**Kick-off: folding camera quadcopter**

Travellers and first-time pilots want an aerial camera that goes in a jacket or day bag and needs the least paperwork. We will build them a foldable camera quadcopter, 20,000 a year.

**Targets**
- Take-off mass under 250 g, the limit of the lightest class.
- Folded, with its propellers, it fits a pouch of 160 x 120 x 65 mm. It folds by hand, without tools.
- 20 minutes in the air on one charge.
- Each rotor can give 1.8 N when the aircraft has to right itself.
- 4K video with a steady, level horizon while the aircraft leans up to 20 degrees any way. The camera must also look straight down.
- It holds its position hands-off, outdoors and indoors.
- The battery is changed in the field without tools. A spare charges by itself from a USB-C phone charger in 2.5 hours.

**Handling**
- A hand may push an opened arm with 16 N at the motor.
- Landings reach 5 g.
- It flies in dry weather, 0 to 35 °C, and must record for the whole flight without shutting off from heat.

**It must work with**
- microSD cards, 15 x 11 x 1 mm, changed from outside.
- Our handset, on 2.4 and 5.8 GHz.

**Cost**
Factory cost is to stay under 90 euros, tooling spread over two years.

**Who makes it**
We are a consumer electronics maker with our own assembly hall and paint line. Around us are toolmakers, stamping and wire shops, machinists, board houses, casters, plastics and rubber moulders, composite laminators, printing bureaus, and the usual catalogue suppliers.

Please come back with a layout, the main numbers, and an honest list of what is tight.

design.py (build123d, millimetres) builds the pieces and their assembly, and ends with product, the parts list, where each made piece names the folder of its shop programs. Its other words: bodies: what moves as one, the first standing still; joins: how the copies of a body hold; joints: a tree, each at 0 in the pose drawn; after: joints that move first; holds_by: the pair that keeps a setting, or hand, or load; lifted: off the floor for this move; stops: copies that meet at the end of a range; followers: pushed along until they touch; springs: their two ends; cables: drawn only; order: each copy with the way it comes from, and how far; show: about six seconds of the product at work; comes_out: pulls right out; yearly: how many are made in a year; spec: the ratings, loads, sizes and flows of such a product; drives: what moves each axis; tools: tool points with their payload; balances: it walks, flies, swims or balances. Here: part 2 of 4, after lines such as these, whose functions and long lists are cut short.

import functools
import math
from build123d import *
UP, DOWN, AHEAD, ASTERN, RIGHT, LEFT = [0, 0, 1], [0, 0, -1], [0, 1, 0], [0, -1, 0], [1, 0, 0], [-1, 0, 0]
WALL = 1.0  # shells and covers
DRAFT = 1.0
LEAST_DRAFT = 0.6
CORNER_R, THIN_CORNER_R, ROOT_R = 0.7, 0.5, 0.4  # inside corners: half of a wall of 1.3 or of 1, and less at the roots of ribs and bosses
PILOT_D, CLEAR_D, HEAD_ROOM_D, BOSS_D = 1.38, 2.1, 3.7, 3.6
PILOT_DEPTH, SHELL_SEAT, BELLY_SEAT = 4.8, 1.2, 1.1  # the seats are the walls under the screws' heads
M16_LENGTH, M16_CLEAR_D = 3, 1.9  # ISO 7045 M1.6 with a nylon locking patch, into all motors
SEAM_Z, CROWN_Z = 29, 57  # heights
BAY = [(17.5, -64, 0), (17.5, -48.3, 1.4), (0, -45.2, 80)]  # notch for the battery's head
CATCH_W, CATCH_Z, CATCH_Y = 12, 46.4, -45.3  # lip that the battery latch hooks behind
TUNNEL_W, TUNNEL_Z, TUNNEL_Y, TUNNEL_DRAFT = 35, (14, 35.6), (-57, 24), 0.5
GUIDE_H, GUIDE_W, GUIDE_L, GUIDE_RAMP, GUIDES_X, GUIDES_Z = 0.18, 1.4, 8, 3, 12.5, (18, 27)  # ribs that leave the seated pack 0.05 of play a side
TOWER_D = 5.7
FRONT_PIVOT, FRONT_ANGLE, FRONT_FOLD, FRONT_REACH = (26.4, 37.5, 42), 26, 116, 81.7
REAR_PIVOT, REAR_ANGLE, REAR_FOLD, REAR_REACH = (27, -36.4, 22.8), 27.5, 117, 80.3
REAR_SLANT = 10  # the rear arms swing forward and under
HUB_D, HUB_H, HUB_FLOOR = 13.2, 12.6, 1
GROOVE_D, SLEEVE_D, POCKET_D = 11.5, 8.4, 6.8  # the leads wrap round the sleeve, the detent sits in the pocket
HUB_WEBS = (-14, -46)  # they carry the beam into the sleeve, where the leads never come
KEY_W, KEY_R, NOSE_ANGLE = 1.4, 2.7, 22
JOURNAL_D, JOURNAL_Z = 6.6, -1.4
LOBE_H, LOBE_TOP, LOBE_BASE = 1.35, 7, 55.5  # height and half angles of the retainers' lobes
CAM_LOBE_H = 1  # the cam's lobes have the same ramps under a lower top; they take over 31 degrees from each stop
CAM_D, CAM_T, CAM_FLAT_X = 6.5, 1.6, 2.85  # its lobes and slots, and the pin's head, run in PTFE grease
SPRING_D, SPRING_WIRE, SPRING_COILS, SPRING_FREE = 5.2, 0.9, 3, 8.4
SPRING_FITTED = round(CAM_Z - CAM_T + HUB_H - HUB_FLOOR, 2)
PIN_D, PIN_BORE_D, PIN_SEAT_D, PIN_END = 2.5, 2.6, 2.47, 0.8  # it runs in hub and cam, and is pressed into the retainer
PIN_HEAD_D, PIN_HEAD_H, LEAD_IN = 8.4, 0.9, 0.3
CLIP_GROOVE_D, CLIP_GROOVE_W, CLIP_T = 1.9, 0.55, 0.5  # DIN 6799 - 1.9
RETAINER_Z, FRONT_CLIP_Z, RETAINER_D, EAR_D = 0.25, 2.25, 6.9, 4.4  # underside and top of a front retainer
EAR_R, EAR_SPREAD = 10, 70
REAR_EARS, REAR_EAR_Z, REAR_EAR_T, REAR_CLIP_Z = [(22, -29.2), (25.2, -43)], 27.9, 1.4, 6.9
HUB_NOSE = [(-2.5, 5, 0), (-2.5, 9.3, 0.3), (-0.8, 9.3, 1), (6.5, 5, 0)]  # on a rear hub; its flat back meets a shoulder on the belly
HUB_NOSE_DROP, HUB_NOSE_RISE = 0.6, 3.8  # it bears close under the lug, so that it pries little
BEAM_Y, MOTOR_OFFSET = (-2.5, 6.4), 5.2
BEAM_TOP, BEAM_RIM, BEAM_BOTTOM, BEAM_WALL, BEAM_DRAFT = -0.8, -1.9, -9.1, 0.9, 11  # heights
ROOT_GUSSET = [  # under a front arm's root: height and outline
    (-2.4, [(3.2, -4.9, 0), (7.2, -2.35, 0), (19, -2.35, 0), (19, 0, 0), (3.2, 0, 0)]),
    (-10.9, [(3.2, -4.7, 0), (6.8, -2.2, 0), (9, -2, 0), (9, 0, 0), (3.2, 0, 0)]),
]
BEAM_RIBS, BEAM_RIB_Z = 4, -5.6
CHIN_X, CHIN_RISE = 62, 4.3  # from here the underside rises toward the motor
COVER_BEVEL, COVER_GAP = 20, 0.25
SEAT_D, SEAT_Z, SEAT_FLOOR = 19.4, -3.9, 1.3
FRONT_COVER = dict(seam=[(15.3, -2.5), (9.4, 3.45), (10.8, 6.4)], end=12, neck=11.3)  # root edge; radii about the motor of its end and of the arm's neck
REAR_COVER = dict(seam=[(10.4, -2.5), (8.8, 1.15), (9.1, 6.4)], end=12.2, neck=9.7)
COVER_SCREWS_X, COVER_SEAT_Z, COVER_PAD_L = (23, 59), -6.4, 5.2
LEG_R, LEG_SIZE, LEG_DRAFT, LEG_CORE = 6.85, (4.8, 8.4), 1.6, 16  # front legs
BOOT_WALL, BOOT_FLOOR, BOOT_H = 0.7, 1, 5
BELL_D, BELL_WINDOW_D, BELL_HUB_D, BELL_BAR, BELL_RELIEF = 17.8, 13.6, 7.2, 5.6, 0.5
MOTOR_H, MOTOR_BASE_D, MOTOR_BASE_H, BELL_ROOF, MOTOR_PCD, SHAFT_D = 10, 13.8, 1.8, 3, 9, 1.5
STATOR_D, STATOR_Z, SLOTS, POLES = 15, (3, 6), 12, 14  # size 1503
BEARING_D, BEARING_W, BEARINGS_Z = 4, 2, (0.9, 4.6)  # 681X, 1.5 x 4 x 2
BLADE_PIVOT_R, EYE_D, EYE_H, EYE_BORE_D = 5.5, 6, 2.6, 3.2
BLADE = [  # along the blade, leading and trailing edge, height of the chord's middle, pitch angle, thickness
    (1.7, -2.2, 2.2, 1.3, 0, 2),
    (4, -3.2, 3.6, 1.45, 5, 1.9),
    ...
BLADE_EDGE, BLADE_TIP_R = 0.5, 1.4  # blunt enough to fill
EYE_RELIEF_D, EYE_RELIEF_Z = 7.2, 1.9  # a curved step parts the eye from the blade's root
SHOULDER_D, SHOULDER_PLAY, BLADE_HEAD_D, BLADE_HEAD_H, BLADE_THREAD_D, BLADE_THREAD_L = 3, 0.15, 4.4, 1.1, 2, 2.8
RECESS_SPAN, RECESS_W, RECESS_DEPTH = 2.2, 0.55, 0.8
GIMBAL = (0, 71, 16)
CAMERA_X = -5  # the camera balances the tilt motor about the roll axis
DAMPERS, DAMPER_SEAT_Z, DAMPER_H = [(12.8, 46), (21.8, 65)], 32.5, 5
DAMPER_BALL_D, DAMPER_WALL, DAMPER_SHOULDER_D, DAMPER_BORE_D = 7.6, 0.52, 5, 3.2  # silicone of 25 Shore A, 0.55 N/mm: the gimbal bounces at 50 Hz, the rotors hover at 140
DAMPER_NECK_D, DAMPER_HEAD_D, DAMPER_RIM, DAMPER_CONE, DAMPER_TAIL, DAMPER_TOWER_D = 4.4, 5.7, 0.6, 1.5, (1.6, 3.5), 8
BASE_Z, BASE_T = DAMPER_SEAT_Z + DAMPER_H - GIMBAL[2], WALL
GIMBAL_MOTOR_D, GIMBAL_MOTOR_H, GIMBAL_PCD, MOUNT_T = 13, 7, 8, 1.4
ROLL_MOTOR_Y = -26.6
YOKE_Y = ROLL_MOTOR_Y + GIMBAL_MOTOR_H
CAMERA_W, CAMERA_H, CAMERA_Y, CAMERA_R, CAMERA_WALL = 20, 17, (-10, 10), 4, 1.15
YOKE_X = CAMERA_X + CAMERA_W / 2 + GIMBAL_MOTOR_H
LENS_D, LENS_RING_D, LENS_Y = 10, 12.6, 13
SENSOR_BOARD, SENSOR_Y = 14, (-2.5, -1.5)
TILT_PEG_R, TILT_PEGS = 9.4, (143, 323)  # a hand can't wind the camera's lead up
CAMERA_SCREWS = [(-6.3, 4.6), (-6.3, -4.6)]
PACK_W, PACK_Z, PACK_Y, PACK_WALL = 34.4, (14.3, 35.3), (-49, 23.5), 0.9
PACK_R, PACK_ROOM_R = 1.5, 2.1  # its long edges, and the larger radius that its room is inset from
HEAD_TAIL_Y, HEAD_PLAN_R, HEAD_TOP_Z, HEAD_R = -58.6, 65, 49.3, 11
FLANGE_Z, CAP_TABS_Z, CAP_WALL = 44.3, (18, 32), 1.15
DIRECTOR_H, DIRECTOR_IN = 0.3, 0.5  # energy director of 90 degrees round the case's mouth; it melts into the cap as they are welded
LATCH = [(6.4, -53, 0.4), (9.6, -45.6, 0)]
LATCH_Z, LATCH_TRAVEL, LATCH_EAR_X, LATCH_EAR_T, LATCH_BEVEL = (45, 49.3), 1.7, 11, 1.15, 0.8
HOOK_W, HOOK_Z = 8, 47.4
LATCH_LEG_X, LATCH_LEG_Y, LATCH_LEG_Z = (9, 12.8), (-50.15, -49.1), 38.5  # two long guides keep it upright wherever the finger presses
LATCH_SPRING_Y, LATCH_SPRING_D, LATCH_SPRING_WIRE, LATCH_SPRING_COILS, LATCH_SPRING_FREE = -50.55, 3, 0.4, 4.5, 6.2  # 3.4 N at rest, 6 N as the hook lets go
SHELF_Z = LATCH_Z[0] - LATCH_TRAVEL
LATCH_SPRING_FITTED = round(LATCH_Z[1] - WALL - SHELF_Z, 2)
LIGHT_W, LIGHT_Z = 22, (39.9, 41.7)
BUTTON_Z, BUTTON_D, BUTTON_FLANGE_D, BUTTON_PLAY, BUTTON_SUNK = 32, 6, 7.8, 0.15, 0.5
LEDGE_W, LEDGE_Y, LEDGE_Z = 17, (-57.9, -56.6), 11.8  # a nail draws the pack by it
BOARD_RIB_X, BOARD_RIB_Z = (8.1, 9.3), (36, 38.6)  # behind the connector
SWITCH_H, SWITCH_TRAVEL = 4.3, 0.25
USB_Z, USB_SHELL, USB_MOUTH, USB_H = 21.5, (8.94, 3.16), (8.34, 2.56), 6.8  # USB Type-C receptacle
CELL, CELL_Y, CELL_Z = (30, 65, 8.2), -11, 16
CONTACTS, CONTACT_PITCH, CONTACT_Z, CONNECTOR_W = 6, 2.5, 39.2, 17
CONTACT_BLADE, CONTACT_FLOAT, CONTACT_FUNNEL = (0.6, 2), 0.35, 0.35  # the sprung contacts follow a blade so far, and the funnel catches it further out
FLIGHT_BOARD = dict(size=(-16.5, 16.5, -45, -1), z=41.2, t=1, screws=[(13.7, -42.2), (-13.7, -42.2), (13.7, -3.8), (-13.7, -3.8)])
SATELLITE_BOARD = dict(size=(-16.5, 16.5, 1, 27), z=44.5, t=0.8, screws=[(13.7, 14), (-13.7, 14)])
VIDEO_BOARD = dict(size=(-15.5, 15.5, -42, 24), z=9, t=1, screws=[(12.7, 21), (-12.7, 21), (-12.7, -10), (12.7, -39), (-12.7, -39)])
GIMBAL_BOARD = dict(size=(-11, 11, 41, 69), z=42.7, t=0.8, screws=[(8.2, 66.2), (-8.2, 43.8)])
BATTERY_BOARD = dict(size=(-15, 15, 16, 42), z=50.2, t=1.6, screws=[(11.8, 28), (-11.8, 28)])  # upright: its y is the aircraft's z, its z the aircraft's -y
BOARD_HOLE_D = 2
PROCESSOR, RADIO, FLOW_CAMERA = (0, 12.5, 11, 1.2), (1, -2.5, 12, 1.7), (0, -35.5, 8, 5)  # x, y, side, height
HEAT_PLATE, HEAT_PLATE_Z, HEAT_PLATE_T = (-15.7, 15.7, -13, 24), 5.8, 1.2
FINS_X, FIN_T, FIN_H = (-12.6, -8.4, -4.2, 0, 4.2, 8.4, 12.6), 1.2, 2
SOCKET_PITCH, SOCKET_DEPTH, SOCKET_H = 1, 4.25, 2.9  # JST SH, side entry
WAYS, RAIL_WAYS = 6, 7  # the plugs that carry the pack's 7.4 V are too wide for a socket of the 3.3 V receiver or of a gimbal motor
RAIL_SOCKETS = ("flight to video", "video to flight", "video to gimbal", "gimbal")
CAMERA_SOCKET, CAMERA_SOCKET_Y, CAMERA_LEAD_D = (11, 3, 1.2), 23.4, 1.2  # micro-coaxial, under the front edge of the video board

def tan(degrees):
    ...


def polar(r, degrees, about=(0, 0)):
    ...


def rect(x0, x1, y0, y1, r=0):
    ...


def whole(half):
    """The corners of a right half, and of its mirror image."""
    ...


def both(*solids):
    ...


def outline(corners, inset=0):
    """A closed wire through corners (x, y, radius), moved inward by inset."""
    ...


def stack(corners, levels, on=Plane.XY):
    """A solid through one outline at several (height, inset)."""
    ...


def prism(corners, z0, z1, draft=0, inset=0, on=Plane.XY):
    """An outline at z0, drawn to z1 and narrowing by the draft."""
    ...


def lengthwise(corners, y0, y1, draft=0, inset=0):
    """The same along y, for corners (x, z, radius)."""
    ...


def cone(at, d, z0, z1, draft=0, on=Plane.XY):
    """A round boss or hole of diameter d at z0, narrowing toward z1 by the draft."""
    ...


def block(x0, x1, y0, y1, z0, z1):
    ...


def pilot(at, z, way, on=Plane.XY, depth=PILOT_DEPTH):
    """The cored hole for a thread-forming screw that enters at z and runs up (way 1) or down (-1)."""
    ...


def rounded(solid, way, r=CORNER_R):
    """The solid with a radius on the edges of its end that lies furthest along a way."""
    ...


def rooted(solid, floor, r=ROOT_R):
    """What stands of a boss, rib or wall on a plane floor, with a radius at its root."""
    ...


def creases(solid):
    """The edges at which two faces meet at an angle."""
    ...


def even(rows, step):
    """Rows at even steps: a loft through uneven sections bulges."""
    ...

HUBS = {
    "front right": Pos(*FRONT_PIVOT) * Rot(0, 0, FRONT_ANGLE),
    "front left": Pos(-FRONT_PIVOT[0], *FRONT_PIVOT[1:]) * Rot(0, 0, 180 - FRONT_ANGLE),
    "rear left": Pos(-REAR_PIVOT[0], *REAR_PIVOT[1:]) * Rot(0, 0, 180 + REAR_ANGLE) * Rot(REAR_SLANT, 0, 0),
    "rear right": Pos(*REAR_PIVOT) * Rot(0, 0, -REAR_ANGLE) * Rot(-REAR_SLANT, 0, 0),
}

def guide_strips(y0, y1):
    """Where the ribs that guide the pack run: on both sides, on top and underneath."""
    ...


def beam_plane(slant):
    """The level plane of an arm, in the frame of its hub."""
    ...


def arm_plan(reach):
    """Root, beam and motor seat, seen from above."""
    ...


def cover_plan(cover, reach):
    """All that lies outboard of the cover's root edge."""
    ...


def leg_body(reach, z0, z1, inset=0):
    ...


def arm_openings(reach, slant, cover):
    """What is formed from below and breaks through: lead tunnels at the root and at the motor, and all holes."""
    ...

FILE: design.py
@functools.cache
def arm(reach, slant, cover, leg):
    """A hub, a channel for the leads and a cupped motor seat. The steep draft lets a slanted hub leave the mould with the beam."""
    cover = FRONT_COVER if cover == "front" else REAR_COVER
    level, motor, plan = beam_plane(slant), (reach, MOTOR_OFFSET), arm_plan(reach)
    floor, pocket_floor = BEAM_BOTTOM + WALL, HUB_FLOOR - HUB_H
    with BuildPart() as root:
        add(prism(plan, BEAM_RIM, BEAM_TOP, COVER_BEVEL, on=level))
        add(prism(cover_plan(cover, reach), BEAM_RIM - 1, 0, inset=-COVER_GAP, on=level), mode=Mode.SUBTRACT)
    with BuildPart() as channel:
        first, second = COVER_SCREWS_X
        pad = COVER_PAD_L / 2 - BEAM_WALL - (BEAM_RIM - COVER_SEAT_Z) * tan(BEAM_DRAFT)
        for span, z in (((0, reach), COVER_SEAT_Z), ((0, first - pad), floor), ((first + pad, second - pad), floor)):  # it is shallower at the two screws
            add(rounded(prism(rect(*span, *BEAM_Y), BEAM_RIM + 0.01, z, BEAM_DRAFT, BEAM_WALL, level), -level.z_dir, THIN_CORNER_R))
        add(prism(cover_plan(cover, reach), BEAM_RIM + 1, floor - 1, BEAM_DRAFT, 0.5, level), mode=Mode.INTERSECT)
        add(cone(motor, 2 * cover["neck"], BEAM_RIM + 0.02, floor - 1, -BEAM_DRAFT, level), mode=Mode.SUBTRACT)
        zigzag = [(first + COVER_PAD_L / 2 + (second - first - COVER_PAD_L) * k / BEAM_RIBS, BEAM_Y[k % 2] + (1 - 2 * (k % 2))) for k in range(BEAM_RIBS + 1)]  # ribs against twist, under the leads
        add([rooted(prism(strap(a, b, BEAM_WALL), BEAM_RIB_Z, floor - 1, -8.5, on=level), level.offset(floor)) for a, b in zip(zigzag, zigzag[1:])], mode=Mode.SUBTRACT)
    with BuildPart() as groove:
        add(cone((0, 0), GROOVE_D, 0.5, pocket_floor, LEAST_DRAFT))
        add(cone((0, 0), SLEEVE_D, 1, -HUB_H, -LEAST_DRAFT), mode=Mode.SUBTRACT)
        fillet(groove.faces().sort_by(Axis.Z)[0].edges(), THIN_CORNER_R)
        add([prism(rect(POCKET_D / 2, HUB_D, -0.55, 0.55), BEAM_TOP, -HUB_H, -LEAST_DRAFT, on=Plane(Rot(0, 0, angle))) for angle in HUB_WEBS], mode=Mode.SUBTRACT)
    with BuildPart() as pocket:
        add(rounded(cone((0, 0), POCKET_D, 0.5, pocket_floor, 0.5), DOWN, THIN_CORNER_R))
        add([prism(rect(KEY_R, POCKET_D, -KEY_W / 2, KEY_W / 2), JOURNAL_Z - LOBE_H - 0.3, -HUB_H, -0.5, on=Plane(Rot(0, 0, NOSE_ANGLE + side * 90))) for side in (1, -1)], mode=Mode.SUBTRACT)
    with BuildPart() as screw_room:
        add(rounded(cone(motor, MOTOR_PCD + 4.1, SEAT_Z - SEAT_FLOOR, BEAM_BOTTOM - 1, -BEAM_DRAFT, level), level.z_dir, THIN_CORNER_R))
        if leg:
            add(leg_body(reach, BEAM_RIM, BEAM_BOTTOM - 2), mode=Mode.SUBTRACT)
    with BuildPart() as part:
        add([prism(plan, BEAM_RIM, BEAM_BOTTOM, BEAM_DRAFT, on=level), root.part.solid()])
        add(prism(rect(-10, 40, -20, 20), 0, -5, on=Plane(level.location * Pos(CHIN_X, 0, BEAM_BOTTOM) * Rot(0, -CHIN_RISE, 0))), mode=Mode.SUBTRACT)
        with BuildSketch(Plane.XZ):
            r = HUB_D / 2
            Polygon((0, -HUB_H), (r - 0.7, -HUB_H), (r - 0.1, 0.6 - HUB_H), (r, BEAM_RIM), (r - 0.03, 0), (0, 0), align=None)
        revolve(axis=Axis.Z)
        if leg:
            add(Solid.make_loft([outline(corners).moved(Pos(0, 0, z)) for z, corners in ROOT_GUSSET], ruled=True))
            add(leg_body(reach, BEAM_RIM, BOOT_FLOOR - FRONT_PIVOT[2]))
            add(leg_body(reach, SEAT_Z + 0.1, SEAT_Z - LEG_CORE, WALL + 0.05), mode=Mode.SUBTRACT)
        else:
            for corners, height in ((HUB_NOSE, -HUB_NOSE_DROP), ([*HUB_NOSE[:3], (3.2, 5, 0)], HUB_NOSE_RISE)):
                add(Solid.make_loft([outline(corners, abs(z) * tan(LEAST_DRAFT)).moved(Pos(0, 0, z) * level.location * Pos(0, 0, BEAM_RIM)) for z in (0, height)], ruled=True) & cone((0, 0), 2 * HUB_D, 0, -HUB_H))
        cup = rounded(cone(motor, SEAT_D - 2 * BEAM_WALL, BEAM_RIM + 0.01, SEAT_Z, BEAM_DRAFT, level), -level.z_dir, THIN_CORNER_R)
        add([channel.part, groove.part, pocket.part, screw_room.part, cup], mode=Mode.SUBTRACT)
        add(arm_openings(reach, slant, cover), mode=Mode.SUBTRACT)
    return part.part


def make_front_right_arm():
    return arm(FRONT_REACH, 0, "front", True)


def make_front_left_arm():
    return mirror(make_front_right_arm(), Plane.XZ)


def make_rear_left_arm():
    return arm(REAR_REACH, REAR_SLANT, "rear", False)


def make_rear_right_arm():
    return mirror(make_rear_left_arm(), Plane.XZ)


def arm_cover(reach, cover):
    middle = sum(BEAM_Y) / 2
    with BuildPart() as part:
        add(prism(rect(0, reach, *BEAM_Y), BEAM_RIM, BEAM_TOP, COVER_BEVEL))
        add(prism(cover_plan(cover, reach), BEAM_RIM - 1, 0), mode=Mode.INTERSECT)
        add(cone((reach, MOTOR_OFFSET), 2 * cover["end"], BEAM_RIM - 1, 0), mode=Mode.SUBTRACT)
        add([cone((x, middle), BOSS_D - 0.2, BEAM_RIM, COVER_SEAT_Z, DRAFT) for x in COVER_SCREWS_X])
        for x in (COVER_SCREWS_X[0] - 4.5, sum(COVER_SCREWS_X) / 2, COVER_SCREWS_X[1] + 5):  # ribs that centre it in the channel
            add(prism(rect(x - 0.6, x + 0.6, *(y + s * (BEAM_WALL + 0.1) for y, s in zip(BEAM_Y, (1, -1)))), BEAM_RIM, BEAM_RIM - 0.7, BEAM_DRAFT))
        add([pilot((x, middle), COVER_SEAT_Z, 1, depth=4.6) for x in COVER_SCREWS_X], mode=Mode.SUBTRACT)
    return part.part


def make_front_right_cover():
    return arm_cover(FRONT_REACH, FRONT_COVER)


def make_front_left_cover():
    return mirror(make_front_right_cover(), Plane.XZ)


def make_rear_left_cover():
    return arm_cover(REAR_REACH, REAR_COVER)


def make_rear_right_cover():
    return mirror(make_rear_left_cover(), Plane.XZ)


def make_leg_boot():
    w, l = LEG_SIZE
    corners = rect(-w / 2, w / 2, -l / 2, l / 2, w / 2 - 0.2)
    tip = (FRONT_PIVOT[2] + BEAM_RIM - BOOT_FLOOR) * tan(LEG_DRAFT)
    with BuildPart() as boot:
        add(stack(corners, [(0, tip - BOOT_WALL + 0.5), (0.5, tip - BOOT_WALL), (BOOT_H, tip - BOOT_WALL - 0.15)]))
        add(prism(corners, BOOT_FLOOR, BOOT_H + 1, -LEG_DRAFT, tip - 0.04), mode=Mode.SUBTRACT)
    return boot.part


def lobes(z, way, turn=0):
    """Two opposite cam lobes with helical ramps, standing on z."""
    sector = lambda half, at: Wire.make_polygon([(*polar(r, a), at) for r, a in ((1, -half), (5, -half), (5, 0), (5, half), (1, half))])
    lobe = Solid.make_loft([sector(LOBE_BASE + (LOBE_TOP - LOBE_BASE) * k / 4, z + way * LOBE_H * k / 4) for k in range(5)])
    return [lobe.rotate(Axis.Z, turn + a) for a in (0, 180)]


def make_cam():
    with BuildPart() as cam:
        add([cone((0, 0), CAM_D + 4, -CAM_T, 0), *lobes(0, 1)])
        add(cone((0, 0), CAM_D, -CAM_T, CAM_LOBE_H), mode=Mode.INTERSECT)
        chamfer(cam.faces().sort_by(Axis.Z)[0].edges(), 0.3)
        with Locations((0, KEY_R + 0.9), (0, -KEY_R - 0.9)):
            Box(KEY_W + 0.2, 2, 4 * CAM_T, mode=Mode.SUBTRACT)
        Cylinder(PIN_BORE_D / 2, 4 * CAM_T, mode=Mode.SUBTRACT)
        add(block(CAM_FLAT_X, CAM_D, -CAM_D, CAM_D, -CAM_T, LOBE_H + 1), mode=Mode.SUBTRACT)  # a flat for the gate
    return cam.part


def journal(top, turn):
    """The retainer's boss: the hub turns on it, and its end carries the fixed lobes."""
    with BuildPart() as boss:
        add([cone((0, 0), JOURNAL_D + 4, JOURNAL_Z, top), *lobes(JOURNAL_Z, -1, turn)])
        add(cone((0, 0), JOURNAL_D + 2 * top * tan(0.5), top, JOURNAL_Z - LOBE_H - 1, 0.5), mode=Mode.INTERSECT)
    return boss.part


def pin_seat():
    """The retainer's bore, with a lead-in from below."""
    return [cone((0, 0), PIN_SEAT_D, -5, 10), cone((0, 0), PIN_BORE_D, -5, JOURNAL_Z), cone((0, 0), PIN_BORE_D, JOURNAL_Z, JOURNAL_Z + LEAD_IN, 15)]


def strap(a, b, w):
    """Corners of a round-ended strip from a to b."""
    a, b = Vector(*a), Vector(*b)
    along = (b - a).normalized() * (w / 2)
    across = Vector(-along.Y, along.X)
    return [(p.X, p.Y, w / 2) for p in (a - along - across, b + along - across, b + along + across, a - along + across)]


def make_front_retainer():
    ears, top = [polar(EAR_R, side * EAR_SPREAD) for side in (1, -1)], FRONT_CLIP_Z
    boss = journal(RETAINER_Z, 0)
    with BuildPart() as retainer:
        add([boss, cone((0, 0), RETAINER_D, RETAINER_Z, top), *(prism(strap((0, 0), at, EAR_D), RETAINER_Z, top) for at in ears)])
        add([*pin_seat(), *(cone(at, CLEAR_D, -5, 5) for at in ears)], mode=Mode.SUBTRACT)
    return retainer.part


def rear_ear_plane():
    """The level plane under the left rear retainer's ears, in the frame of its hub."""
    return Plane(HUBS["rear left"].inverse() * Pos(0, 0, REAR_EAR_Z))


def make_rear_left_retainer():
    level, ears = rear_ear_plane(), [(-x, y) for x, y in REAR_EARS]
    centre = tuple(Plane(HUBS["rear left"]).from_local_coords((0, 0, REAR_CLIP_Z - 1)))[:2]
    boss = journal(REAR_CLIP_Z, NOSE_ANGLE - REAR_FOLD / 2)
    with BuildPart() as retainer:
        add([boss, *(prism(strap(centre, at, EAR_D - 0.2), REAR_EAR_T, 0, BEAM_DRAFT, on=level) for at in ears)])
        for at in ears:  # a rib under each strap, as far as the screw's boss
            end = Vector(*at) + (Vector(*centre) - Vector(*at)).normalized() * 3.6
            add(prism(strap(centre, (end.X, end.Y), 2.6), 0.1, -1.2, BEAM_DRAFT, on=level))
        add([*pin_seat(), *(cone(at, CLEAR_D - 0.2, REAR_EAR_T + 0.1, -0.1, -BEAM_DRAFT, level) for at in ears)], mode=Mode.SUBTRACT)
    return retainer.part


def make_rear_right_retainer():
    return mirror(make_rear_left_retainer(), Plane.XZ)


def pivot_pin(clip):
    """Headed below the hub; an E-clip lies on the retainer at the height clip."""
    r, groove, end = PIN_D / 2, CLIP_GROOVE_D / 2, clip + CLIP_GROOVE_W + PIN_END
    with BuildPart() as pin:
        with BuildSketch(Plane.XZ):
            Polygon((0, -HUB_H - PIN_HEAD_H), (PIN_HEAD_D / 2 - 0.3, -HUB_H - PIN_HEAD_H), (PIN_HEAD_D / 2, 0.3 - HUB_H - PIN_HEAD_H), (PIN_HEAD_D / 2, -HUB_H), (r, -HUB_H),
                    (r, clip + CLIP_T - CLIP_GROOVE_W), (groove, clip + CLIP_T - CLIP_GROOVE_W), (groove, clip + CLIP_T), (r, clip + CLIP_T), (r, end - 0.3), (r - 0.3, end), (0, end), align=None)
        revolve(axis=Axis.Z)
    return pin.part


def make_front_pin():
    return pivot_pin(FRONT_CLIP_Z)


def make_rear_pin():
    return pivot_pin(REAR_CLIP_Z)


def coil(outer, wire, length):
    with BuildPart() as spring:
        with BuildSketch():
            Circle(outer / 2)
            Circle(outer / 2 - wire, mode=Mode.SUBTRACT)
        extrude(amount=length)
    return spring.part


def make_cam_spring():
    return coil(SPRING_D, SPRING_WIRE, SPRING_FITTED)


# ---------------------------------------------------------------- rotors

def blade_stations():
    """At even steps along the blade: leading edge, trailing edge, and the thickness between them."""
    return [(Vector(x, lead, z + (trail - lead) / 2 * tan(pitch)), Vector(x, trail, z - (trail - lead) / 2 * tan(pitch)), t) for x, lead, trail, z, pitch, t in even(BLADE, 2.5)]


def make_blade_a():
    """Turns clockwise, seen from above."""
    sections = []
    for lead, trail, t in blade_stations():
        chord, edge = trail - lead, max(BLADE_EDGE, 2 * t - 2.6)  # blunt only where it runs into the eye
        camber = 0.05 * max(chord.length - 6, 0)
        poles = ((0, 0, edge / 2), (0, 0, 0.5 * t), (0.3, camber, 0.6 * t), (0.85, camber, 0.55 * t), (1, 0, edge / 2))  # along the chord, camber, half thickness: a round nose and a tapering tail
        back, face = ([lead + chord * f + Vector(0, 0, rise + side * half) for f, rise, half in poles] for side in (1, -1))
        sections.append(Wire([Edge.make_bezier(*back), Edge.make_line(back[-1], face[-1]), Edge.make_bezier(*face[::-1]), Edge.make_line(face[0], back[0])]))
    tip, lead, trail = BLADE[-1][:3]
    with BuildPart() as blade:
        add(Solid.make_loft(sections))
        with BuildPart(mode=Mode.SUBTRACT):  # rounded corners at the tip
            add(block(tip - BLADE_TIP_R - 0.3, tip + 1, -6, 6, 0, 8))
            add(prism([(tip - 4, lead - 1.1, 0), (tip - 0.05, lead + 0.1, BLADE_TIP_R), (tip - 0.05, trail - 0.1, BLADE_TIP_R), (tip - 4, trail + 1.5, 0)], -1, 9), mode=Mode.SUBTRACT)
        add(cone((0, 0), EYE_RELIEF_D, EYE_RELIEF_Z, 2 * EYE_H), mode=Mode.SUBTRACT)
        add(cone((0, 0), EYE_D, 0, EYE_H))
        add(cone((0, 0), EYE_BORE_D, -1, EYE_H + 1), mode=Mode.SUBTRACT)
    return blade.part


def make_blade_b():
    return mirror(make_blade_a(), Plane.XZ)

def cross(span, w):
    a, b = span / 2, w / 2
    return [p for x, y in ((1, 0), (0, 1), (-1, 0), (0, -1)) for p in ((a * x + b * y, a * y - b * x), (a * x - b * y, a * y + b * x), (b * (x - y), b * (x + y)))]


def make_blade_screw():
    """Its shoulder bottoms on the bell, so that the blade swings free; thread locker holds it."""
    neck, r, thread = EYE_H + SHOULDER_PLAY, BLADE_HEAD_D / 2, BLADE_THREAD_D / 2
    top = neck + BLADE_HEAD_H
    with BuildPart() as screw:
        with BuildSketch(Plane.XZ):
            Polygon((0, -BLADE_THREAD_L), (thread - 0.2, -BLADE_THREAD_L), (thread, 0.2 - BLADE_THREAD_L), (thread, 0), (SHOULDER_D / 2, 0), (SHOULDER_D / 2, neck),
                    (r, neck), (r, top - 0.3), (r - 0.3, top), (0, top), align=None)
        revolve(axis=Axis.Z)
        with BuildSketch(Plane.XY.offset(top)):
            Polygon(*cross(RECESS_SPAN, RECESS_W), align=None)
        extrude(amount=-RECESS_DEPTH, mode=Mode.SUBTRACT)
    return screw.part


def make_motor_base():
    """Drawn with its leads toward -x; three arms carry the M1.6 holes."""
    holes = [polar(MOTOR_PCD / 2, 120 * k) for k in range(3)]
    with BuildPart() as base:
        with BuildSketch():
            Circle(MOTOR_BASE_D / 2)
            with Locations(*holes):
                Circle(0.8, mode=Mode.SUBTRACT)
            with PolarLocations(STATOR_D / 2, 3, 60):
                Circle(3.2, mode=Mode.SUBTRACT)
        extrude(amount=MOTOR_BASE_H)
        add(cone((0, 0), BEARING_D + 1.2, MOTOR_BASE_H, BEARINGS_Z[1] + BEARING_W))
        add([cone((0, 0), BEARING_D - 0.6, 0, MOTOR_H), cone((0, 0), BEARING_D, 0, BEARINGS_Z[0] + BEARING_W), cone((0, 0), BEARING_D, BEARINGS_Z[1], MOTOR_H)], mode=Mode.SUBTRACT)
    return base.part


def make_motor_stator():
    with BuildPart() as stator:
        with BuildSketch(Plane.XY.offset(STATOR_Z[0])):
            Circle(STATOR_D / 2)
            Circle(STATOR_D / 2 - 0.6, mode=Mode.SUBTRACT)
            with PolarLocations(STATOR_D / 2, SLOTS, 180 / SLOTS):
                Rectangle(2, 0.8, mode=Mode.SUBTRACT)
            Circle(3.3)
            with PolarLocations(5.1, SLOTS):
                Rectangle(4, 0.7)
            Circle(BEARING_D / 2 + 0.6, mode=Mode.SUBTRACT)
        extrude(amount=STATOR_Z[1] - STATOR_Z[0])
    return stator.part


def make_motor_windings():
    """Twelve coils round the teeth, joined under the stack."""
    middle, stack_h = sum(STATOR_Z) / 2, STATOR_Z[1] - STATOR_Z[0]
    with BuildPart() as turn:
        add(prism(rect(-0.8, 0.8, middle - stack_h / 2 - 0.6, middle + stack_h / 2 + 0.6, 0.6), 3.4, 6.8, on=Plane.YZ))
        add(block(3, 7, -0.35, 0.35, *STATOR_Z), mode=Mode.SUBTRACT)
    with BuildPart() as windings:
        with PolarLocations(0, SLOTS):
            add(turn.part)
        add(cone((0, 0), 9.6, MOTOR_BASE_H + 0.3, STATOR_Z[0] - 0.4).cut(cone((0, 0), 7.6, 0, MOTOR_H)))
    return windings.part


def make_motor_bell():
    with BuildPart() as bell:
        with BuildSketch(Plane.XZ):
            r, roof = BELL_D / 2, MOTOR_H - BELL_ROOF
            Polygon((SHAFT_D / 2, BEARINGS_Z[1] + BEARING_W), (1.1, BEARINGS_Z[1] + BEARING_W), (1.1, roof), (r - 0.45, roof), (r - 0.45, MOTOR_BASE_H + 0.7), (r, MOTOR_BASE_H + 0.7),
                    (r, MOTOR_H - 0.4), (r - 0.4, MOTOR_H), (1.3, MOTOR_H), (1.3, MOTOR_H - 0.6), (SHAFT_D / 2, MOTOR_H - 0.6), align=None)
        revolve(axis=Axis.Z)
        with BuildSketch(Plane.XY.offset(roof)) as windows:
            Circle(BELL_WINDOW_D / 2)
            Circle(BELL_HUB_D / 2, mode=Mode.SUBTRACT)
            Rectangle(BELL_D, BELL_BAR, mode=Mode.SUBTRACT)
            fillet(windows.vertices(), 0.3)
        extrude(amount=BELL_ROOF, mode=Mode.SUBTRACT)
        add([cone((side * BLADE_PIVOT_R, 0), BLADE_THREAD_D, roof, MOTOR_H) for side in (1, -1)], mode=Mode.SUBTRACT)  # M2
        add([cone((side * BLADE_PIVOT_R, 0), BLADE_THREAD_D + 0.1, MOTOR_H - BELL_RELIEF, MOTOR_H) for side in (1, -1)], mode=Mode.SUBTRACT)  # room for the thread's run-out
    return bell.part


def make_motor_magnets():
    """Fourteen poles inside the bell's steel sleeve."""
    with BuildPart() as magnets:
        with BuildSketch(Plane.XY.offset(STATOR_Z[0] - 0.3)):
            Circle(BELL_D / 2 - 0.45)
            Circle(STATOR_D / 2 + 0.2, mode=Mode.SUBTRACT)
            with PolarLocations(STATOR_D / 2 + 0.2, POLES):
                Rectangle(1, 0.5, mode=Mode.SUBTRACT)
        extrude(amount=STATOR_Z[1] - STATOR_Z[0] + 0.6)
    return magnets.part


def make_motor_shaft():
    with BuildPart() as shaft:
        add(cone((0, 0), SHAFT_D, 0.1, MOTOR_H))
        chamfer(shaft.edges().filter_by(GeomType.CIRCLE), 0.1)
        add(cone((0, 0), 2.3, BEARINGS_Z[0] - 0.4, BEARINGS_Z[0]))  # with its retaining collar
    return shaft.part


def make_bearing_inner():
    return coil(2.4, (2.4 - SHAFT_D) / 2, BEARING_W)


def make_bearing_outer():
    return coil(BEARING_D, (BEARING_D - 2.5) / 2, BEARING_W)


# ---------------------------------------------------------------- gimbal

def gimbal_holes(turn=90):
    return [polar(GIMBAL_PCD / 2, turn + 120 * k) for k in range(3)]


def on_gimbal(at):
    return at[0], at[1] - GIMBAL[1]


def base_openings():
    """Holes for the dampers' necks, and a slot that passes the camera's plug."""
    return [*both(*(cone(on_gimbal(at), DAMPER_NECK_D, BASE_Z, BASE_Z + BASE_T) for at in DAMPERS)), prism(rect(-5.6, 5.6, -17.5, -12, 1), BASE_Z, BASE_Z + BASE_T),
            prism(rect(-5, 5, -9.5, -4, 2), BASE_Z, BASE_Z + BASE_T)]


def make_gimbal_base():
    """A spider on four dampers, and a leg that carries the roll motor."""
    r, back, top = GIMBAL_MOTOR_D / 2, ROLL_MOTOR_Y - MOUNT_T, BASE_Z + BASE_T
    posts, board = [on_gimbal(at) for at in GIMBAL_BOARD["screws"]], GIMBAL_BOARD["z"] - GIMBAL[2]
    rear, front = (on_gimbal(at) for at in DAMPERS)
    with BuildPart() as leg:
        with BuildSketch(Plane.YZ):
            Polygon((back + 0.07, -r), (ROLL_MOTOR_Y, -r), (ROLL_MOTOR_Y, r + 1.5), (ROLL_MOTOR_Y + 1, BASE_Z), (back - 0.2, BASE_Z), align=None)
        extrude(amount=r + 2, both=True)
        add(lengthwise([(-r, -r, 6), (r, -r, 6), (r + 1, BASE_Z, 0), (-r - 1, BASE_Z, 0)], back - 1, YOKE_Y), mode=Mode.INTERSECT)
    with BuildPart() as base:
        add(prism(rect(-10.3, 10.3, back - 1.5, 0.5, 2), BASE_Z, top))
        add(both(*(prism(strap((4, y), (x, y), DAMPER_NECK_D + 2.4), BASE_Z, top) for x, y in (rear, front))))
        add(leg.part)
        add(both(prism(rect(6.6, 7.5, ROLL_MOTOR_Y, -1), BASE_Z, BASE_Z - 2, DRAFT)))  # ribs
        add(prism(rect(5.4, 7, ROLL_MOTOR_Y, YOKE_Y + MOUNT_T), BASE_Z, 12.1, DRAFT))  # the yoke's arm and its tab stop on this
        add([cone(at, BOSS_D, board, top, -DRAFT) for at in posts])
        add([*(pilot(at, board, -1) for at in posts), *base_openings(), *(cone(at, M16_CLEAR_D, -back + 1, -ROLL_MOTOR_Y, on=Plane.XZ) for at in gimbal_holes())], mode=Mode.SUBTRACT)
    return base.part


def make_gimbal_yoke():
    """An L from the roll motor's bell to the tilt motor's base."""
    r, front, outside = GIMBAL_MOTOR_D / 2, YOKE_Y + MOUNT_T, YOKE_X + MOUNT_T
    with BuildPart() as side:
        with BuildSketch():
            Polygon((YOKE_X - 3.5, YOKE_Y), (outside + 0.17, YOKE_Y), (outside - 0.06, r), (YOKE_X, r), (YOKE_X, -r - 1.5), (YOKE_X - 0.5, front + 3), (YOKE_X - 3.5, front), align=None)
        extrude(amount=r + 1, both=True)
        add(prism([(YOKE_Y, -r, 0), (r, -r + 0.5, 5.5), (r, r - 0.5, 5.5), (YOKE_Y, r, 0)], 0, outside + 1, on=Plane.YZ), mode=Mode.INTERSECT)
        chamfer(side.edges().filter_by(Axis.Z).group_by(Axis.Y)[0].sort_by(Axis.X)[-1], 2.5)
    with BuildPart() as yoke:
        add(lengthwise([(-r, -r, r), (YOKE_X - 3.5, -r, 0), (YOKE_X - 3.5, r, 0), (-r, r, r)], YOKE_Y, front))
        add(lengthwise(rect(-3.95, -1.95, r - 2, 14, 0.5), YOKE_Y, front))  # stop tab
        add([side.part, lengthwise(rect(CAMERA_X + CAMERA_W / 2 + 0.4, YOKE_X + 0.4, -3.7, -2.3), front, -8.6, DRAFT)])  # the web braces the corner, and stops the camera's pegs
        add([*(cone(at, M16_CLEAR_D, -front - 1, -YOKE_Y + 1, on=Plane.XZ) for at in gimbal_holes()),
             *(cone(at, M16_CLEAR_D, YOKE_X, outside + 1, on=Plane.YZ) for at in gimbal_holes(0))], mode=Mode.SUBTRACT)
    return yoke.part


def camera_profile():
    return rect(*CAMERA_Y, -CAMERA_H / 2, CAMERA_H / 2, CAMERA_R)


def camera_openings():
    gable = prism(whole([(LENS_D, 0, 0), (LENS_D, LENS_Y, 0), (0, LENS_Y + 0.7, 0)]), -LENS_D, LENS_D)  # the core shuts off on a slope
    return [cone((0, 0), LENS_D + 0.16, -CAMERA_Y[1] + 2.5, -LENS_Y - 1, on=Plane.XZ) & gable, stack(rect(CAMERA_Y[0] - 1, CAMERA_Y[0] + 1.6, -0.65, 0.65), [(-0.65, 0.05), (0, 0), (0.65, 0.05)], Plane.YZ)]


def camera_half(side):
    """The half on +x (side 1) or -x (-1), with the slots that hold the sensor's board."""
    w = CAMERA_W / 2
    corner_posts = lambda d: [prism(strap((y, z), (1.3 * y, 1.3 * z), d), 0, side * w, -LEAST_DRAFT, on=Plane.YZ) for y, z in CAMERA_SCREWS]
    with BuildPart() as room:
        add(prism(camera_profile(), 0, side * (w - (MOUNT_T if side > 0 else CAMERA_WALL)), DRAFT, CAMERA_WALL, Plane.YZ))
        if side < 0:  # the hollow towers for the screws' heads blend into the walls
            add(corner_posts(TOWER_D), mode=Mode.SUBTRACT)
            fillet(creases(room.part).filter_by(lambda edge: edge.bounding_box().size.X > w / 2), CORNER_R + 0.1)
        fillet(room.faces().sort_by(Axis.X)[0 if side < 0 else -1].edges(), CAMERA_WALL / 2)
        if side > 0:
            add(corner_posts(BOSS_D), mode=Mode.SUBTRACT)
        behind = SENSOR_Y[0] - 1.3 if side > 0 else CAMERA_SCREWS[0][0]  # on the left, the rear ribs run into the towers
        for y0, y1 in ((behind, SENSOR_Y[0] - 0.1), (SENSOR_Y[1] + 0.1, SENSOR_Y[1] + 1.3)):
            add([prism(rect(y0, y1, z - 1.6, z + 1.6), side * w, 0, LEAST_DRAFT, on=Plane.YZ) for z in (CAMERA_H / 2 - 0.9, 0.9 - CAMERA_H / 2)], mode=Mode.SUBTRACT)
    with BuildPart() as half:
        add(stack(camera_profile(), [(0, 0), (side * (w - 0.7), 0.16), (side * w, 0.8)], Plane.YZ))
        add(cone((0, 0), LENS_RING_D + 0.5, 0.5 - CAMERA_Y[1], -LENS_Y, 5, Plane.XZ) & block(min(0, side * w), max(0, side * w), 0, 20, -w, w))
        add([room.part, *camera_openings()], mode=Mode.SUBTRACT)
    return half.part


def camera_holes(side):
    if side > 0:
        return [cone(at, M16_CLEAR_D, CAMERA_W / 2 - MOUNT_T, CAMERA_W / 2, on=Plane.YZ) for at in gimbal_holes(0)]
    return [*(cone(at, HEAD_ROOM_D - 0.2, -SHELL_SEAT, -CAMERA_W / 2, -LEAST_DRAFT, Plane.YZ) for at in CAMERA_SCREWS), *(cone(at, CLEAR_D, -SHELL_SEAT, 0, on=Plane.YZ) for at in CAMERA_SCREWS)]


def make_camera_right_half():
    shell = camera_half(1)
    with BuildPart() as half:
        add([shell, *(cone(polar(TILT_PEG_R, angle), 2.2, CAMERA_W / 2, CAMERA_W / 2 + 1.8, DRAFT, Plane.YZ) for angle in TILT_PEGS)])
        add([*camera_holes(1), *(pilot(at, 0, 1, Plane.YZ) for at in CAMERA_SCREWS)], mode=Mode.SUBTRACT)
    return half.part


def make_camera_left_half():
    shell = camera_half(-1)
    with BuildPart() as half:
        add(shell)
        add(camera_holes(-1), mode=Mode.SUBTRACT)
    return half.part


def make_camera_module():
    s = SENSOR_BOARD / 2
    with BuildPart() as module:
        add([block(-s, s, *SENSOR_Y, -s, s), lengthwise(rect(-5.5, 5.5, -5.5, 5.5, 1.5), SENSOR_Y[1], 4), cone((0, 0), LENS_D, -4, 0.5 - LENS_Y, on=Plane.XZ)])
        add(cone((0, 0), LENS_D - 2, 1.5 - LENS_Y, -LENS_Y, on=Plane.XZ), mode=Mode.SUBTRACT)
    return module.part


def make_camera_lens():
    with BuildPart() as lens:
        with BuildSketch(Plane.XY):
            with BuildLine():
                edge = (LENS_D / 2 - 1, LENS_Y - 1.1)
                Polyline((0, LENS_Y - 0.2), (0, LENS_Y - 1.5), (edge[0], LENS_Y - 1.5), edge)
                TangentArc((0, LENS_Y - 0.2), edge, tangent=(1, 0))
            make_face()
        revolve(axis=Axis.Y)
    return lens.part


def damper_room():
    """The damper's hollow, open at its foot."""
    h, bore = DAMPER_H / 2, DAMPER_BORE_D / 2
    with BuildPart() as room:
        with BuildSketch(Plane.XZ):
            with BuildLine():
                foot, lip = -h - WALL - DAMPER_RIM, h - 0.2
                Polyline((bore, lip), (bore, h + WALL), (0, h + WALL + DAMPER_CONE / 2), (0, foot), (bore, foot), (bore, -lip))
                ThreePointArc((bore, -lip), (DAMPER_BALL_D / 2 - DAMPER_WALL, 0), (bore, lip))
            make_face()
        revolve(axis=Axis.Z)
    return room.part


def make_damper():
    """A thin hollow ball between two necks. Its tail draws it up through the chassis, and then through the gimbal's base."""
    h, neck, head, shoulder, tail = DAMPER_H / 2, DAMPER_NECK_D / 2, DAMPER_HEAD_D / 2, DAMPER_SHOULDER_D / 2, DAMPER_TAIL[0] / 2
    rim = h + WALL + DAMPER_RIM
    with BuildPart() as damper:
        with BuildSketch(Plane.XZ):
            with BuildLine():
                for s in (1, -1):
                    Polyline((shoulder, s * h), (neck, s * h), (neck, s * (h + WALL)), (head, s * (h + WALL)), (head, s * rim))
                Polyline((head, rim), (tail, rim + DAMPER_CONE), (tail, rim + DAMPER_CONE + DAMPER_TAIL[1]), (0, rim + DAMPER_CONE + DAMPER_TAIL[1]), (0, -rim), (head, -rim))
                ThreePointArc((shoulder, h), (DAMPER_BALL_D / 2, 0), (shoulder, -h))
            make_face()
        revolve(axis=Axis.Z)
        add(damper_room(), mode=Mode.SUBTRACT)
    return damper.part


def make_gimbal_motor_base():
    with BuildPart() as base:
        add([cone((0, 0), GIMBAL_MOTOR_D, 0, 1.8), cone((0, 0), 4.4, 1.8, 4.8)])
        add([cone((0, 0), 2.06, 0, 5), *(cone(at, 1.6, 0, 1.8) for at in gimbal_holes(0))], mode=Mode.SUBTRACT)
    return base.part


def make_gimbal_motor_stator():
    with BuildPart() as stator:
        with BuildSketch(Plane.XY.offset(2.1)):
            Circle(5.2)
            Circle(2.2, mode=Mode.SUBTRACT)
            with PolarLocations(4.6, 9):
                Rectangle(3, 0.6, mode=Mode.SUBTRACT)
        extrude(amount=2.8)
    return stator.part


def make_gimbal_motor_bell():
    with BuildPart() as bell:
        add(cone((0, 0), GIMBAL_MOTOR_D, 2.1, GIMBAL_MOTOR_H))
        add(cone((0, 0), 10.8, 2.1, GIMBAL_MOTOR_H - 1.8), mode=Mode.SUBTRACT)
        add(cone((0, 0), 2, 0.3, GIMBAL_MOTOR_H))
        add([cone(at, 1.6, GIMBAL_MOTOR_H - 1.8, GIMBAL_MOTOR_H) for at in gimbal_holes(0)], mode=Mode.SUBTRACT)
    return bell.part


# ---------------------------------------------------------------- battery pack

def head_section(top, r):
    w = PACK_W / 2
    return [(-w, PACK_Z[0], r), (w, PACK_Z[0], r), (w, top, 6), (-w, top, 6)]


def tail_body(inset):
    """The pack's rounded tail: its side view, swung about an upright axis."""
    y, top = HEAD_TAIL_Y, HEAD_TOP_Z
    side = outline([(y + 3, PACK_Z[0] - 1, 0), (y + 30, PACK_Z[0] - 1, 0), (y + 30, top + 1.4, 0), (y, top - 0.9, HEAD_R), (y, PACK_Z[0] + 3.5, 4)], inset)
    axis = Axis((0, y + HEAD_PLAN_R, 0), (0, 0, 1))
    return Solid.revolve(Face(side.moved(Plane.YZ.location)), 70, axis).rotate(axis, -35)


@functools.cache
def head(inset, r=PACK_R):
    section = head_section(HEAD_TOP_Z + 1.2, r)
    tube = stack(section, [(44, inset), (-PACK_Y[0], inset), (-HEAD_TAIL_Y + 1, inset + 0.17)], Plane.XZ)
    return (tube & tail_body(inset)).solid()


def cap_openings():
    """Light, button and USB-C, through the tail."""
    back, inside = HEAD_TAIL_Y - 1, HEAD_TAIL_Y + 3.2
    return [lengthwise(rect(-LIGHT_W / 2, LIGHT_W / 2, *LIGHT_Z, 0.5), inside, back, -LEAST_DRAFT, -0.02), cone((0, BUTTON_Z), BUTTON_D + 0.4, -inside, -back, -DRAFT, Plane.XZ),
            lengthwise(rect(-USB_SHELL[0] / 2, USB_SHELL[0] / 2, USB_Z - USB_SHELL[1] / 2, USB_Z + USB_SHELL[1] / 2, 1.5), inside, back, -DRAFT, -0.22)]


def latch_notch():
    return prism(whole([LATCH[0], (LATCH[1][0] + 0.86, LATCH[1][1] + 2, 0)]), LATCH_Z[0], CROWN_Z, inset=-0.2)


def ledge_body():
    """The nail ledge, drawn on as far as the weld seam."""
    return lengthwise(rect(-LEDGE_W / 2, LEDGE_W / 2, LEDGE_Z, PACK_Z[0] + 5, 1), PACK_Y[0], LEDGE_Y[0], 3)


BOARD_BACK_Y = -BATTERY_BOARD["z"] - BATTERY_BOARD["t"]
BUTTON_Y = BOARD_BACK_Y - SWITCH_H - BUTTON_PLAY


def make_battery_cap():
    joint, w = PACK_Y[0], PACK_W / 2
    with BuildPart() as room:
        add(head(CAP_WALL, PACK_ROOM_R))
        fillet(creases(room.part) - room.faces().sort_by(Axis.Y)[-1].edges(), CAP_WALL / 2)
        add([cone(at, BOSS_D, -BOARD_BACK_Y, -HEAD_TAIL_Y, -DRAFT, Plane.XZ) for at in BATTERY_BOARD["screws"]], mode=Mode.SUBTRACT)
        add(cone((0, BUTTON_Z), BUTTON_FLANGE_D + 0.6, 0.9 - BUTTON_Y, -HEAD_TAIL_Y, on=Plane.XZ), mode=Mode.SUBTRACT)
        # a shelf for the latch's spring, two rails over its ears and two behind its guides
        add(lengthwise(rect(-3, 3, SHELF_Z - WALL, SHELF_Z), joint - 0.1, HEAD_TAIL_Y, -LEAST_DRAFT), mode=Mode.SUBTRACT)
        inner, outer, ear = LATCH_EAR_X + 0.3, LATCH_LEG_X[1] - 0.3, LATCH_Z[0] + LATCH_EAR_T + 0.03
        rail = [(LATCH_EAR_X - 1.5, CROWN_Z, 0), (LATCH_EAR_X - 1.5, ear, 0), (inner, ear, 0), (inner, SHELF_Z - WALL, 0), (outer, SHELF_Z - WALL, 0), (outer, CROWN_Z, 0)]
        add(both(lengthwise(rail, LATCH_LEG_Y[0] - 0.1, HEAD_TAIL_Y, -LEAST_DRAFT), lengthwise(rect(*BOARD_RIB_X, *BOARD_RIB_Z), BOARD_BACK_Y, HEAD_TAIL_Y, -LEAST_DRAFT)), mode=Mode.SUBTRACT)
        add(both(*(lengthwise(rect(w - 2.1, w, z - 0.6, z + 0.6), joint, HEAD_TAIL_Y, -DRAFT) for z in CAP_TABS_Z)), mode=Mode.SUBTRACT)
    with BuildPart() as cap:
        add(head(0))
        add(prism(whole(BAY), 0, CROWN_Z, inset=0.3), mode=Mode.INTERSECT)
        add(ledge_body().cut(lengthwise(rect(-w, w, 0, PACK_Z[0] - 0.02), joint, LEDGE_Y[1], LEAST_DRAFT)))
        add([room.part, block(-w - 1, w + 1, joint, 0, 0, FLANGE_Z + 0.1), latch_notch()], mode=Mode.SUBTRACT)
        add(both(*(lengthwise(rect(w - 2.1, w - PACK_WALL - 0.12, z - 0.6, z + 0.6), joint, joint + 1.2, 3) for z in CAP_TABS_Z)))  # they locate it for welding
        add([*cap_openings(), *(pilot(at, -BOARD_BACK_Y, 1, Plane.XZ) for at in BATTERY_BOARD["screws"])], mode=Mode.SUBTRACT)
    return cap.part


def connector_window():
    return lengthwise(rect(-CONNECTOR_W / 2, CONNECTOR_W / 2, CONTACT_Z - 2, CONTACT_Z + 2), PACK_Y[0], PACK_Y[0] + WALL, inset=-0.2)


def make_battery_case():
    section, (mouth, end) = rect(-PACK_W / 2, PACK_W / 2, *PACK_Z, PACK_R), PACK_Y
    room = rounded(lengthwise(rect(-PACK_W / 2, PACK_W / 2, *PACK_Z, PACK_ROOM_R), mouth, end - WALL, TUNNEL_DRAFT, PACK_WALL), AHEAD, THIN_CORNER_R)
    with BuildPart() as director:
        x, low, top = PACK_W / 2 - DIRECTOR_IN, PACK_Z[0] + DIRECTOR_IN, FLANGE_Z - DIRECTOR_IN
        with BuildLine(Plane.XZ.offset(-mouth)):
            FilletPolyline((x, top), (x, low), (-x, low), (-x, top), radius=PACK_R - DIRECTOR_IN)
        with BuildSketch(Plane.XY.offset(top)):
            Polygon((x - DIRECTOR_H, mouth), (x, mouth - DIRECTOR_H), (x + DIRECTOR_H, mouth), align=None)
        sweep()
    with BuildPart() as case:
        add(rounded(lengthwise(section, mouth, end, TUNNEL_DRAFT), AHEAD))
        rows = [(0, GUIDE_H), (GUIDE_L, GUIDE_H), (GUIDE_L + GUIDE_RAMP, -0.1)]  # ribs that centre it before the blades meet
        add(guide_strips(mouth, end) & stack(section, [(-mouth - run, run * tan(TUNNEL_DRAFT) - h) for run, h in rows], Plane.XZ))
        add(lengthwise(rect(-PACK_W / 2, PACK_W / 2, PACK_Z[1] - 2, FLANGE_Z), mouth, mouth + WALL, inset=0.02))  # the head's front wall
        flat, roof = PACK_W / 2 - PACK_R, Plane(Pos(0, mouth, PACK_Z[1]) * Rot(-TUNNEL_DRAFT, 0, 0))
        add(rooted(block(-flat, flat, mouth, mouth + WALL, PACK_Z[0], FLANGE_Z), roof, THIN_CORNER_R) & block(-flat, flat, mouth, end, PACK_Z[0], FLANGE_Z))  # the radius at its root
        add(both(lengthwise(rect(LATCH[1][0], LATCH_LEG_X[1], FLANGE_Z - 1, HOOK_Z - 0.3), mouth, mouth + WALL)))  # the latch's guides bear on these
        add(both(lengthwise(rect(LATCH[1][0] + 0.3, LATCH_EAR_X + 0.3, PACK_Z[1] - 0.5, LATCH_Z[0] + 1.5), mouth + WALL, mouth + 2.5, DRAFT)))  # ribs
        add([room, connector_window(),
             block(-LATCH[1][0], LATCH[1][0], mouth, mouth + WALL, SHELF_Z - 0.2, CROWN_Z)], mode=Mode.SUBTRACT)
        add(director.part)
    return case.part


def make_battery_latch():
    low, top = LATCH_Z
    with BuildPart() as latch:
        add(stack(whole(LATCH), [(low, 0), (top - 0.3, 0.05), (top, 0.3)]))
        add(prism(whole(BAY), low - 1, top + 1, inset=0.3), mode=Mode.INTERSECT)
        tail = LATCH[0][1]
        add(prism([(tail - 1, top - LATCH_BEVEL - 1, 0), (tail + LATCH_BEVEL + 1, top + 1, 0), (tail - 1, top + 1, 0)], -LATCH_EAR_X, LATCH_EAR_X, on=Plane.YZ), mode=Mode.SUBTRACT)
        add(prism(rect(-LATCH_EAR_X, LATCH_EAR_X, -52, LATCH_LEG_Y[0] + 0.5, 0.4), low, low + LATCH_EAR_T))  # ears
        add(prism(rect(-LATCH_LEG_X[1], LATCH_LEG_X[1], *LATCH_LEG_Y), low, HOOK_Z - 0.55))  # this bar takes the hook's pull at its own height, so it can't tip free
        add(both(prism(rect(*LATCH_LEG_X, *LATCH_LEG_Y), low, LATCH_LEG_Z, 0.5)))
        with BuildSketch(Plane.YZ):  # the hook; its ramp dives under the shell's lip as the pack goes in
            Polygon((-48, low), (CATCH_Y + 3.4, low), (CATCH_Y + 3.4, low + 0.9), (CATCH_Y + 0.7, HOOK_Z), (CATCH_Y + 0.2, HOOK_Z), (CATCH_Y + 0.2, low + 1.2), (-48, low + 1.2), align=None)
        extrude(amount=HOOK_W / 2, both=True)
        add(cone((0, LATCH_SPRING_Y), LATCH_SPRING_D + 0.3, low, top - WALL, DRAFT), mode=Mode.SUBTRACT)
        add(both(prism([(2.6, -52, 0.2), (5.6, -52, 0.2), (7.1, -48.6, 0.2), (2.6, -48, 0.2)], low, top - 1.2, DRAFT)), mode=Mode.SUBTRACT)
    return latch.part


def make_latch_spring():
    return coil(LATCH_SPRING_D, LATCH_SPRING_WIRE, LATCH_SPRING_FITTED)


def make_tail_light():
    with BuildPart() as lens:
        add(lengthwise(rect(-LIGHT_W / 2, LIGHT_W / 2, *LIGHT_Z, 0.47), HEAD_TAIL_Y - 1, HEAD_TAIL_Y + 4))
        add(tail_body(-0.25), mode=Mode.INTERSECT)
        add(lengthwise(rect(-LIGHT_W / 2 + 2, LIGHT_W / 2 - 2, LIGHT_Z[0] - 0.9, LIGHT_Z[1], 0.3), HEAD_TAIL_Y + 2.3, HEAD_TAIL_Y + 4))  # flange
        add(tail_body(2.6), mode=Mode.SUBTRACT)
    return lens.part


def make_power_button():
    with BuildPart() as button:
        length = BUTTON_Y - HEAD_TAIL_Y - BUTTON_SUNK
        add([cone((0, 0), BUTTON_FLANGE_D, 0, 0.9), cone((0, 0), BUTTON_D, 0.9, length, DRAFT)])
        chamfer(button.faces().sort_by(Axis.Z)[-1].edges(), 0.3)
    return button.part


def make_cell():
    w, l, t = CELL
    with BuildPart() as cell:
        add(lengthwise(rect(-w / 2, w / 2, 0, t, 1.5), 3 - l / 2, l / 2))
        add(block(1 - w / 2, w / 2 - 1, -l / 2, 3 - l / 2, t / 2 - 0.5, t / 2 + 0.5))  # sealed edge with the two tabs
    return cell.part


def slab(w, l, h):
    with BuildPart() as part:
        Box(w, l, h, align=(Align.CENTER, Align.CENTER, Align.MIN))
    return part.part


def contacts_x():
    return [(k - (CONTACTS - 1) / 2) * CONTACT_PITCH for k in range(CONTACTS)]


def make_battery_socket():
    with BuildPart() as socket:
        add(block(-CONNECTOR_W / 2, CONNECTOR_W / 2, -BATTERY_BOARD["z"], FLIGHT_BOARD["size"][2] - 0.3, -2, 2))
        mouth, (w, h) = FLIGHT_BOARD["size"][2] - 0.3, CONTACT_BLADE
        rooms = [(mouth, CONTACT_FLOAT + CONTACT_FUNNEL), (mouth - 0.7, CONTACT_FLOAT), (mouth - 1.3, CONTACT_FLOAT), (mouth - 2.2, 0.02), (mouth - 2.6, 0.02), (PACK_Y[0] - 0.2, CONTACT_FLOAT)]  # the waist is the pair of springs
        slot = lambda x: [Wire.make_polygon([(x + i * (w / 2 + room), y, k * (h / 2 + max(room, CONTACT_FLOAT))) for i, k in ((1, 1), (-1, 1), (-1, -1), (1, -1))]) for y, room in rooms]
        add([Solid.make_loft(slot(x), ruled=True) for x in contacts_x()], mode=Mode.SUBTRACT)
    return socket.part


def make_battery_plug():
    edge = FLIGHT_BOARD["size"][2]
    with BuildPart() as plug:
        add(block(-CONNECTOR_W / 2, CONNECTOR_W / 2, edge, edge + 4, -2, FLIGHT_BOARD["z"] - CONTACT_Z))
        w, h = (size / 2 for size in CONTACT_BLADE)
        add([stack(rect(x - w, x + w, -h, h), [(-edge, 0), (3.1 - edge, 0), (3.6 - edge, 0.2)], Plane.XZ) for x in contacts_x()])
    return plug.part


def make_usb_socket():
    """USB Type-C receptacle, upright on its board."""
    (w, h), (mouth_w, mouth_h) = USB_SHELL, USB_MOUTH
    with BuildPart() as socket:
        add(prism(rect(-w / 2, w / 2, -h / 2, h / 2, h / 2 - 0.1), 0, USB_H))
        add(prism(rect(-mouth_w / 2, mouth_w / 2, -mouth_h / 2, mouth_h / 2, mouth_h / 2 - 0.1), USB_H - 6.2, USB_H), mode=Mode.SUBTRACT)
        add(block(-3.35, 3.35, -0.35, 0.35, 0.5, USB_H - 1.75))
    return socket.part


def make_switch_body():
    with BuildPart() as body:
        add(block(-3, 3, -3, 3, 0, 3.5))
        add([block(x - 0.8, x + 0.8, y - 0.35, y + 0.35, 0, 0.3) for x in (-3.7, 3.7) for y in (-2.25, 2.25)])
        add(cone((0, 0), 3.7, 2.2, 4), mode=Mode.SUBTRACT)
    return body.part


def make_switch_plunger():
    with BuildPart() as plunger:
        add(cone((0, 0), 3.5, 2.7, SWITCH_H))
    return plunger.part


# ---------------------------------------------------------------- boards and bought parts

def bare_board(board):
    with BuildPart() as part:
        add(prism(rect(*board["size"], 1.5), 0, board["t"]))
        add([cone(at, BOARD_HOLE_D, -1, 2) for at in board["screws"]], mode=Mode.SUBTRACT)
    return part.part


def make_flight_board():
    return bare_board(FLIGHT_BOARD)


def make_satellite_board():
    return bare_board(SATELLITE_BOARD)


def make_video_board():
    return bare_board(VIDEO_BOARD)


def make_gimbal_board():
    return bare_board(GIMBAL_BOARD)


def make_battery_board():
    return bare_board(BATTERY_BOARD)


def heat_plate_holes():
    seat = VIDEO_BOARD["z"] - HEAT_PLATE_T
    return [hole for at in VIDEO_BOARD["screws"][:3] for hole in (cone(at, HEAD_ROOM_D - 0.2, seat, HEAT_PLATE_Z, -4), cone(at, 2.5, VIDEO_BOARD["z"], seat, 4))]


def make_heat_plate():
    top, board = HEAT_PLATE_Z + HEAT_PLATE_T, VIDEO_BOARD["z"]
    with BuildPart() as plate:
        add(prism(rect(*HEAT_PLATE, 3), HEAT_PLATE_Z, top, 3))
        short = lambda x: 6.5 if abs(x) == max(FINS_X) else 1  # the outer fins end before the screws
        add([prism(rect(x - FIN_T / 2 - 0.1, x + FIN_T / 2 + 0.1, HEAT_PLATE[2] + short(x), HEAT_PLATE[3] - short(x), 0.5), HEAT_PLATE_Z, HEAT_PLATE_Z - FIN_H, 4) for x in FINS_X])
        fillet([edge for wire in plate.faces().filter_by(Plane.XY).sort_by(SortBy.AREA)[-2].inner_wires() for edge in wire.edges()], 0.5)
        add([cone(at, 5.3, board, top, -4) for at in VIDEO_BOARD["screws"][:3]])
        add(heat_plate_holes(), mode=Mode.SUBTRACT)
    return plate.part


def make_receiver():
    """Satellite module 15.5 mm square under its ceramic patch."""
    with BuildPart() as receiver:
        add([block(-7.75, 7.75, -7.75, 7.75, 0, 2.1), prism(rect(-7.5, 7.5, -7.5, 7.5, 1.5), 2.1, 6.1), cone((1, 0), 1.6, 6.1, 6.3)])
    return receiver.part


def make_flow_camera():
    side, h = FLOW_CAMERA[2:]
    with BuildPart() as camera:
        add([block(-side / 2, side / 2, -side / 2, side / 2, 0, 2.5), cone((0, 0), 6, 2.5, h)])
        add(cone((0, 0), 3, h, h - 0.5, 50), mode=Mode.SUBTRACT)
    return camera.part


def ways_of(name):
    return RAIL_WAYS if name in RAIL_SOCKETS else WAYS


def make_socket(ways=WAYS):
    """Its mouth lies at x = 0 and faces +x."""
    w = ways * SOCKET_PITCH / 2
    with BuildPart() as socket:
        add(block(-SOCKET_DEPTH, 0, -w - 1, w + 1, 0, SOCKET_H))
        add([block(-3.2, 0, -w - 0.3, w + 0.3, 0.5, 2.4), block(-3.2, 0, -w - 0.6, w + 0.6, 0.5, 1.1)], mode=Mode.SUBTRACT)  # keyed
    return socket.part


def make_plug(ways=WAYS):
    w = ways * SOCKET_PITCH / 2
    with BuildPart() as plug:
        add([block(-3.2, 0, -w - 0.32, w + 0.32, 0.5, 2.4), block(-3.2, 0, -w - 0.6, w + 0.6, 0.5, 1.1), block(0, 1.6, -w - 1, w + 1, 0.3, 2.7)])
    return plug.part


def make_rail_socket():
    return make_socket(RAIL_WAYS)


def make_rail_plug():
    return make_plug(RAIL_WAYS)

def make_camera_socket():
    """Its mouth lies at x = 0 and faces +x."""
    w, deep, h = CAMERA_SOCKET
    with BuildPart() as socket:
        add(block(-deep, 0, -w / 2, w / 2, 0, h))
        add([block(-1.8, 0, 1 - w / 2, w / 2 - 1, 0.3, 0.9), block(-1.8, 0, 0.6 - w / 2, w / 2 - 0.6, 0.3, 0.6)], mode=Mode.SUBTRACT)  # keyed
    return socket.part
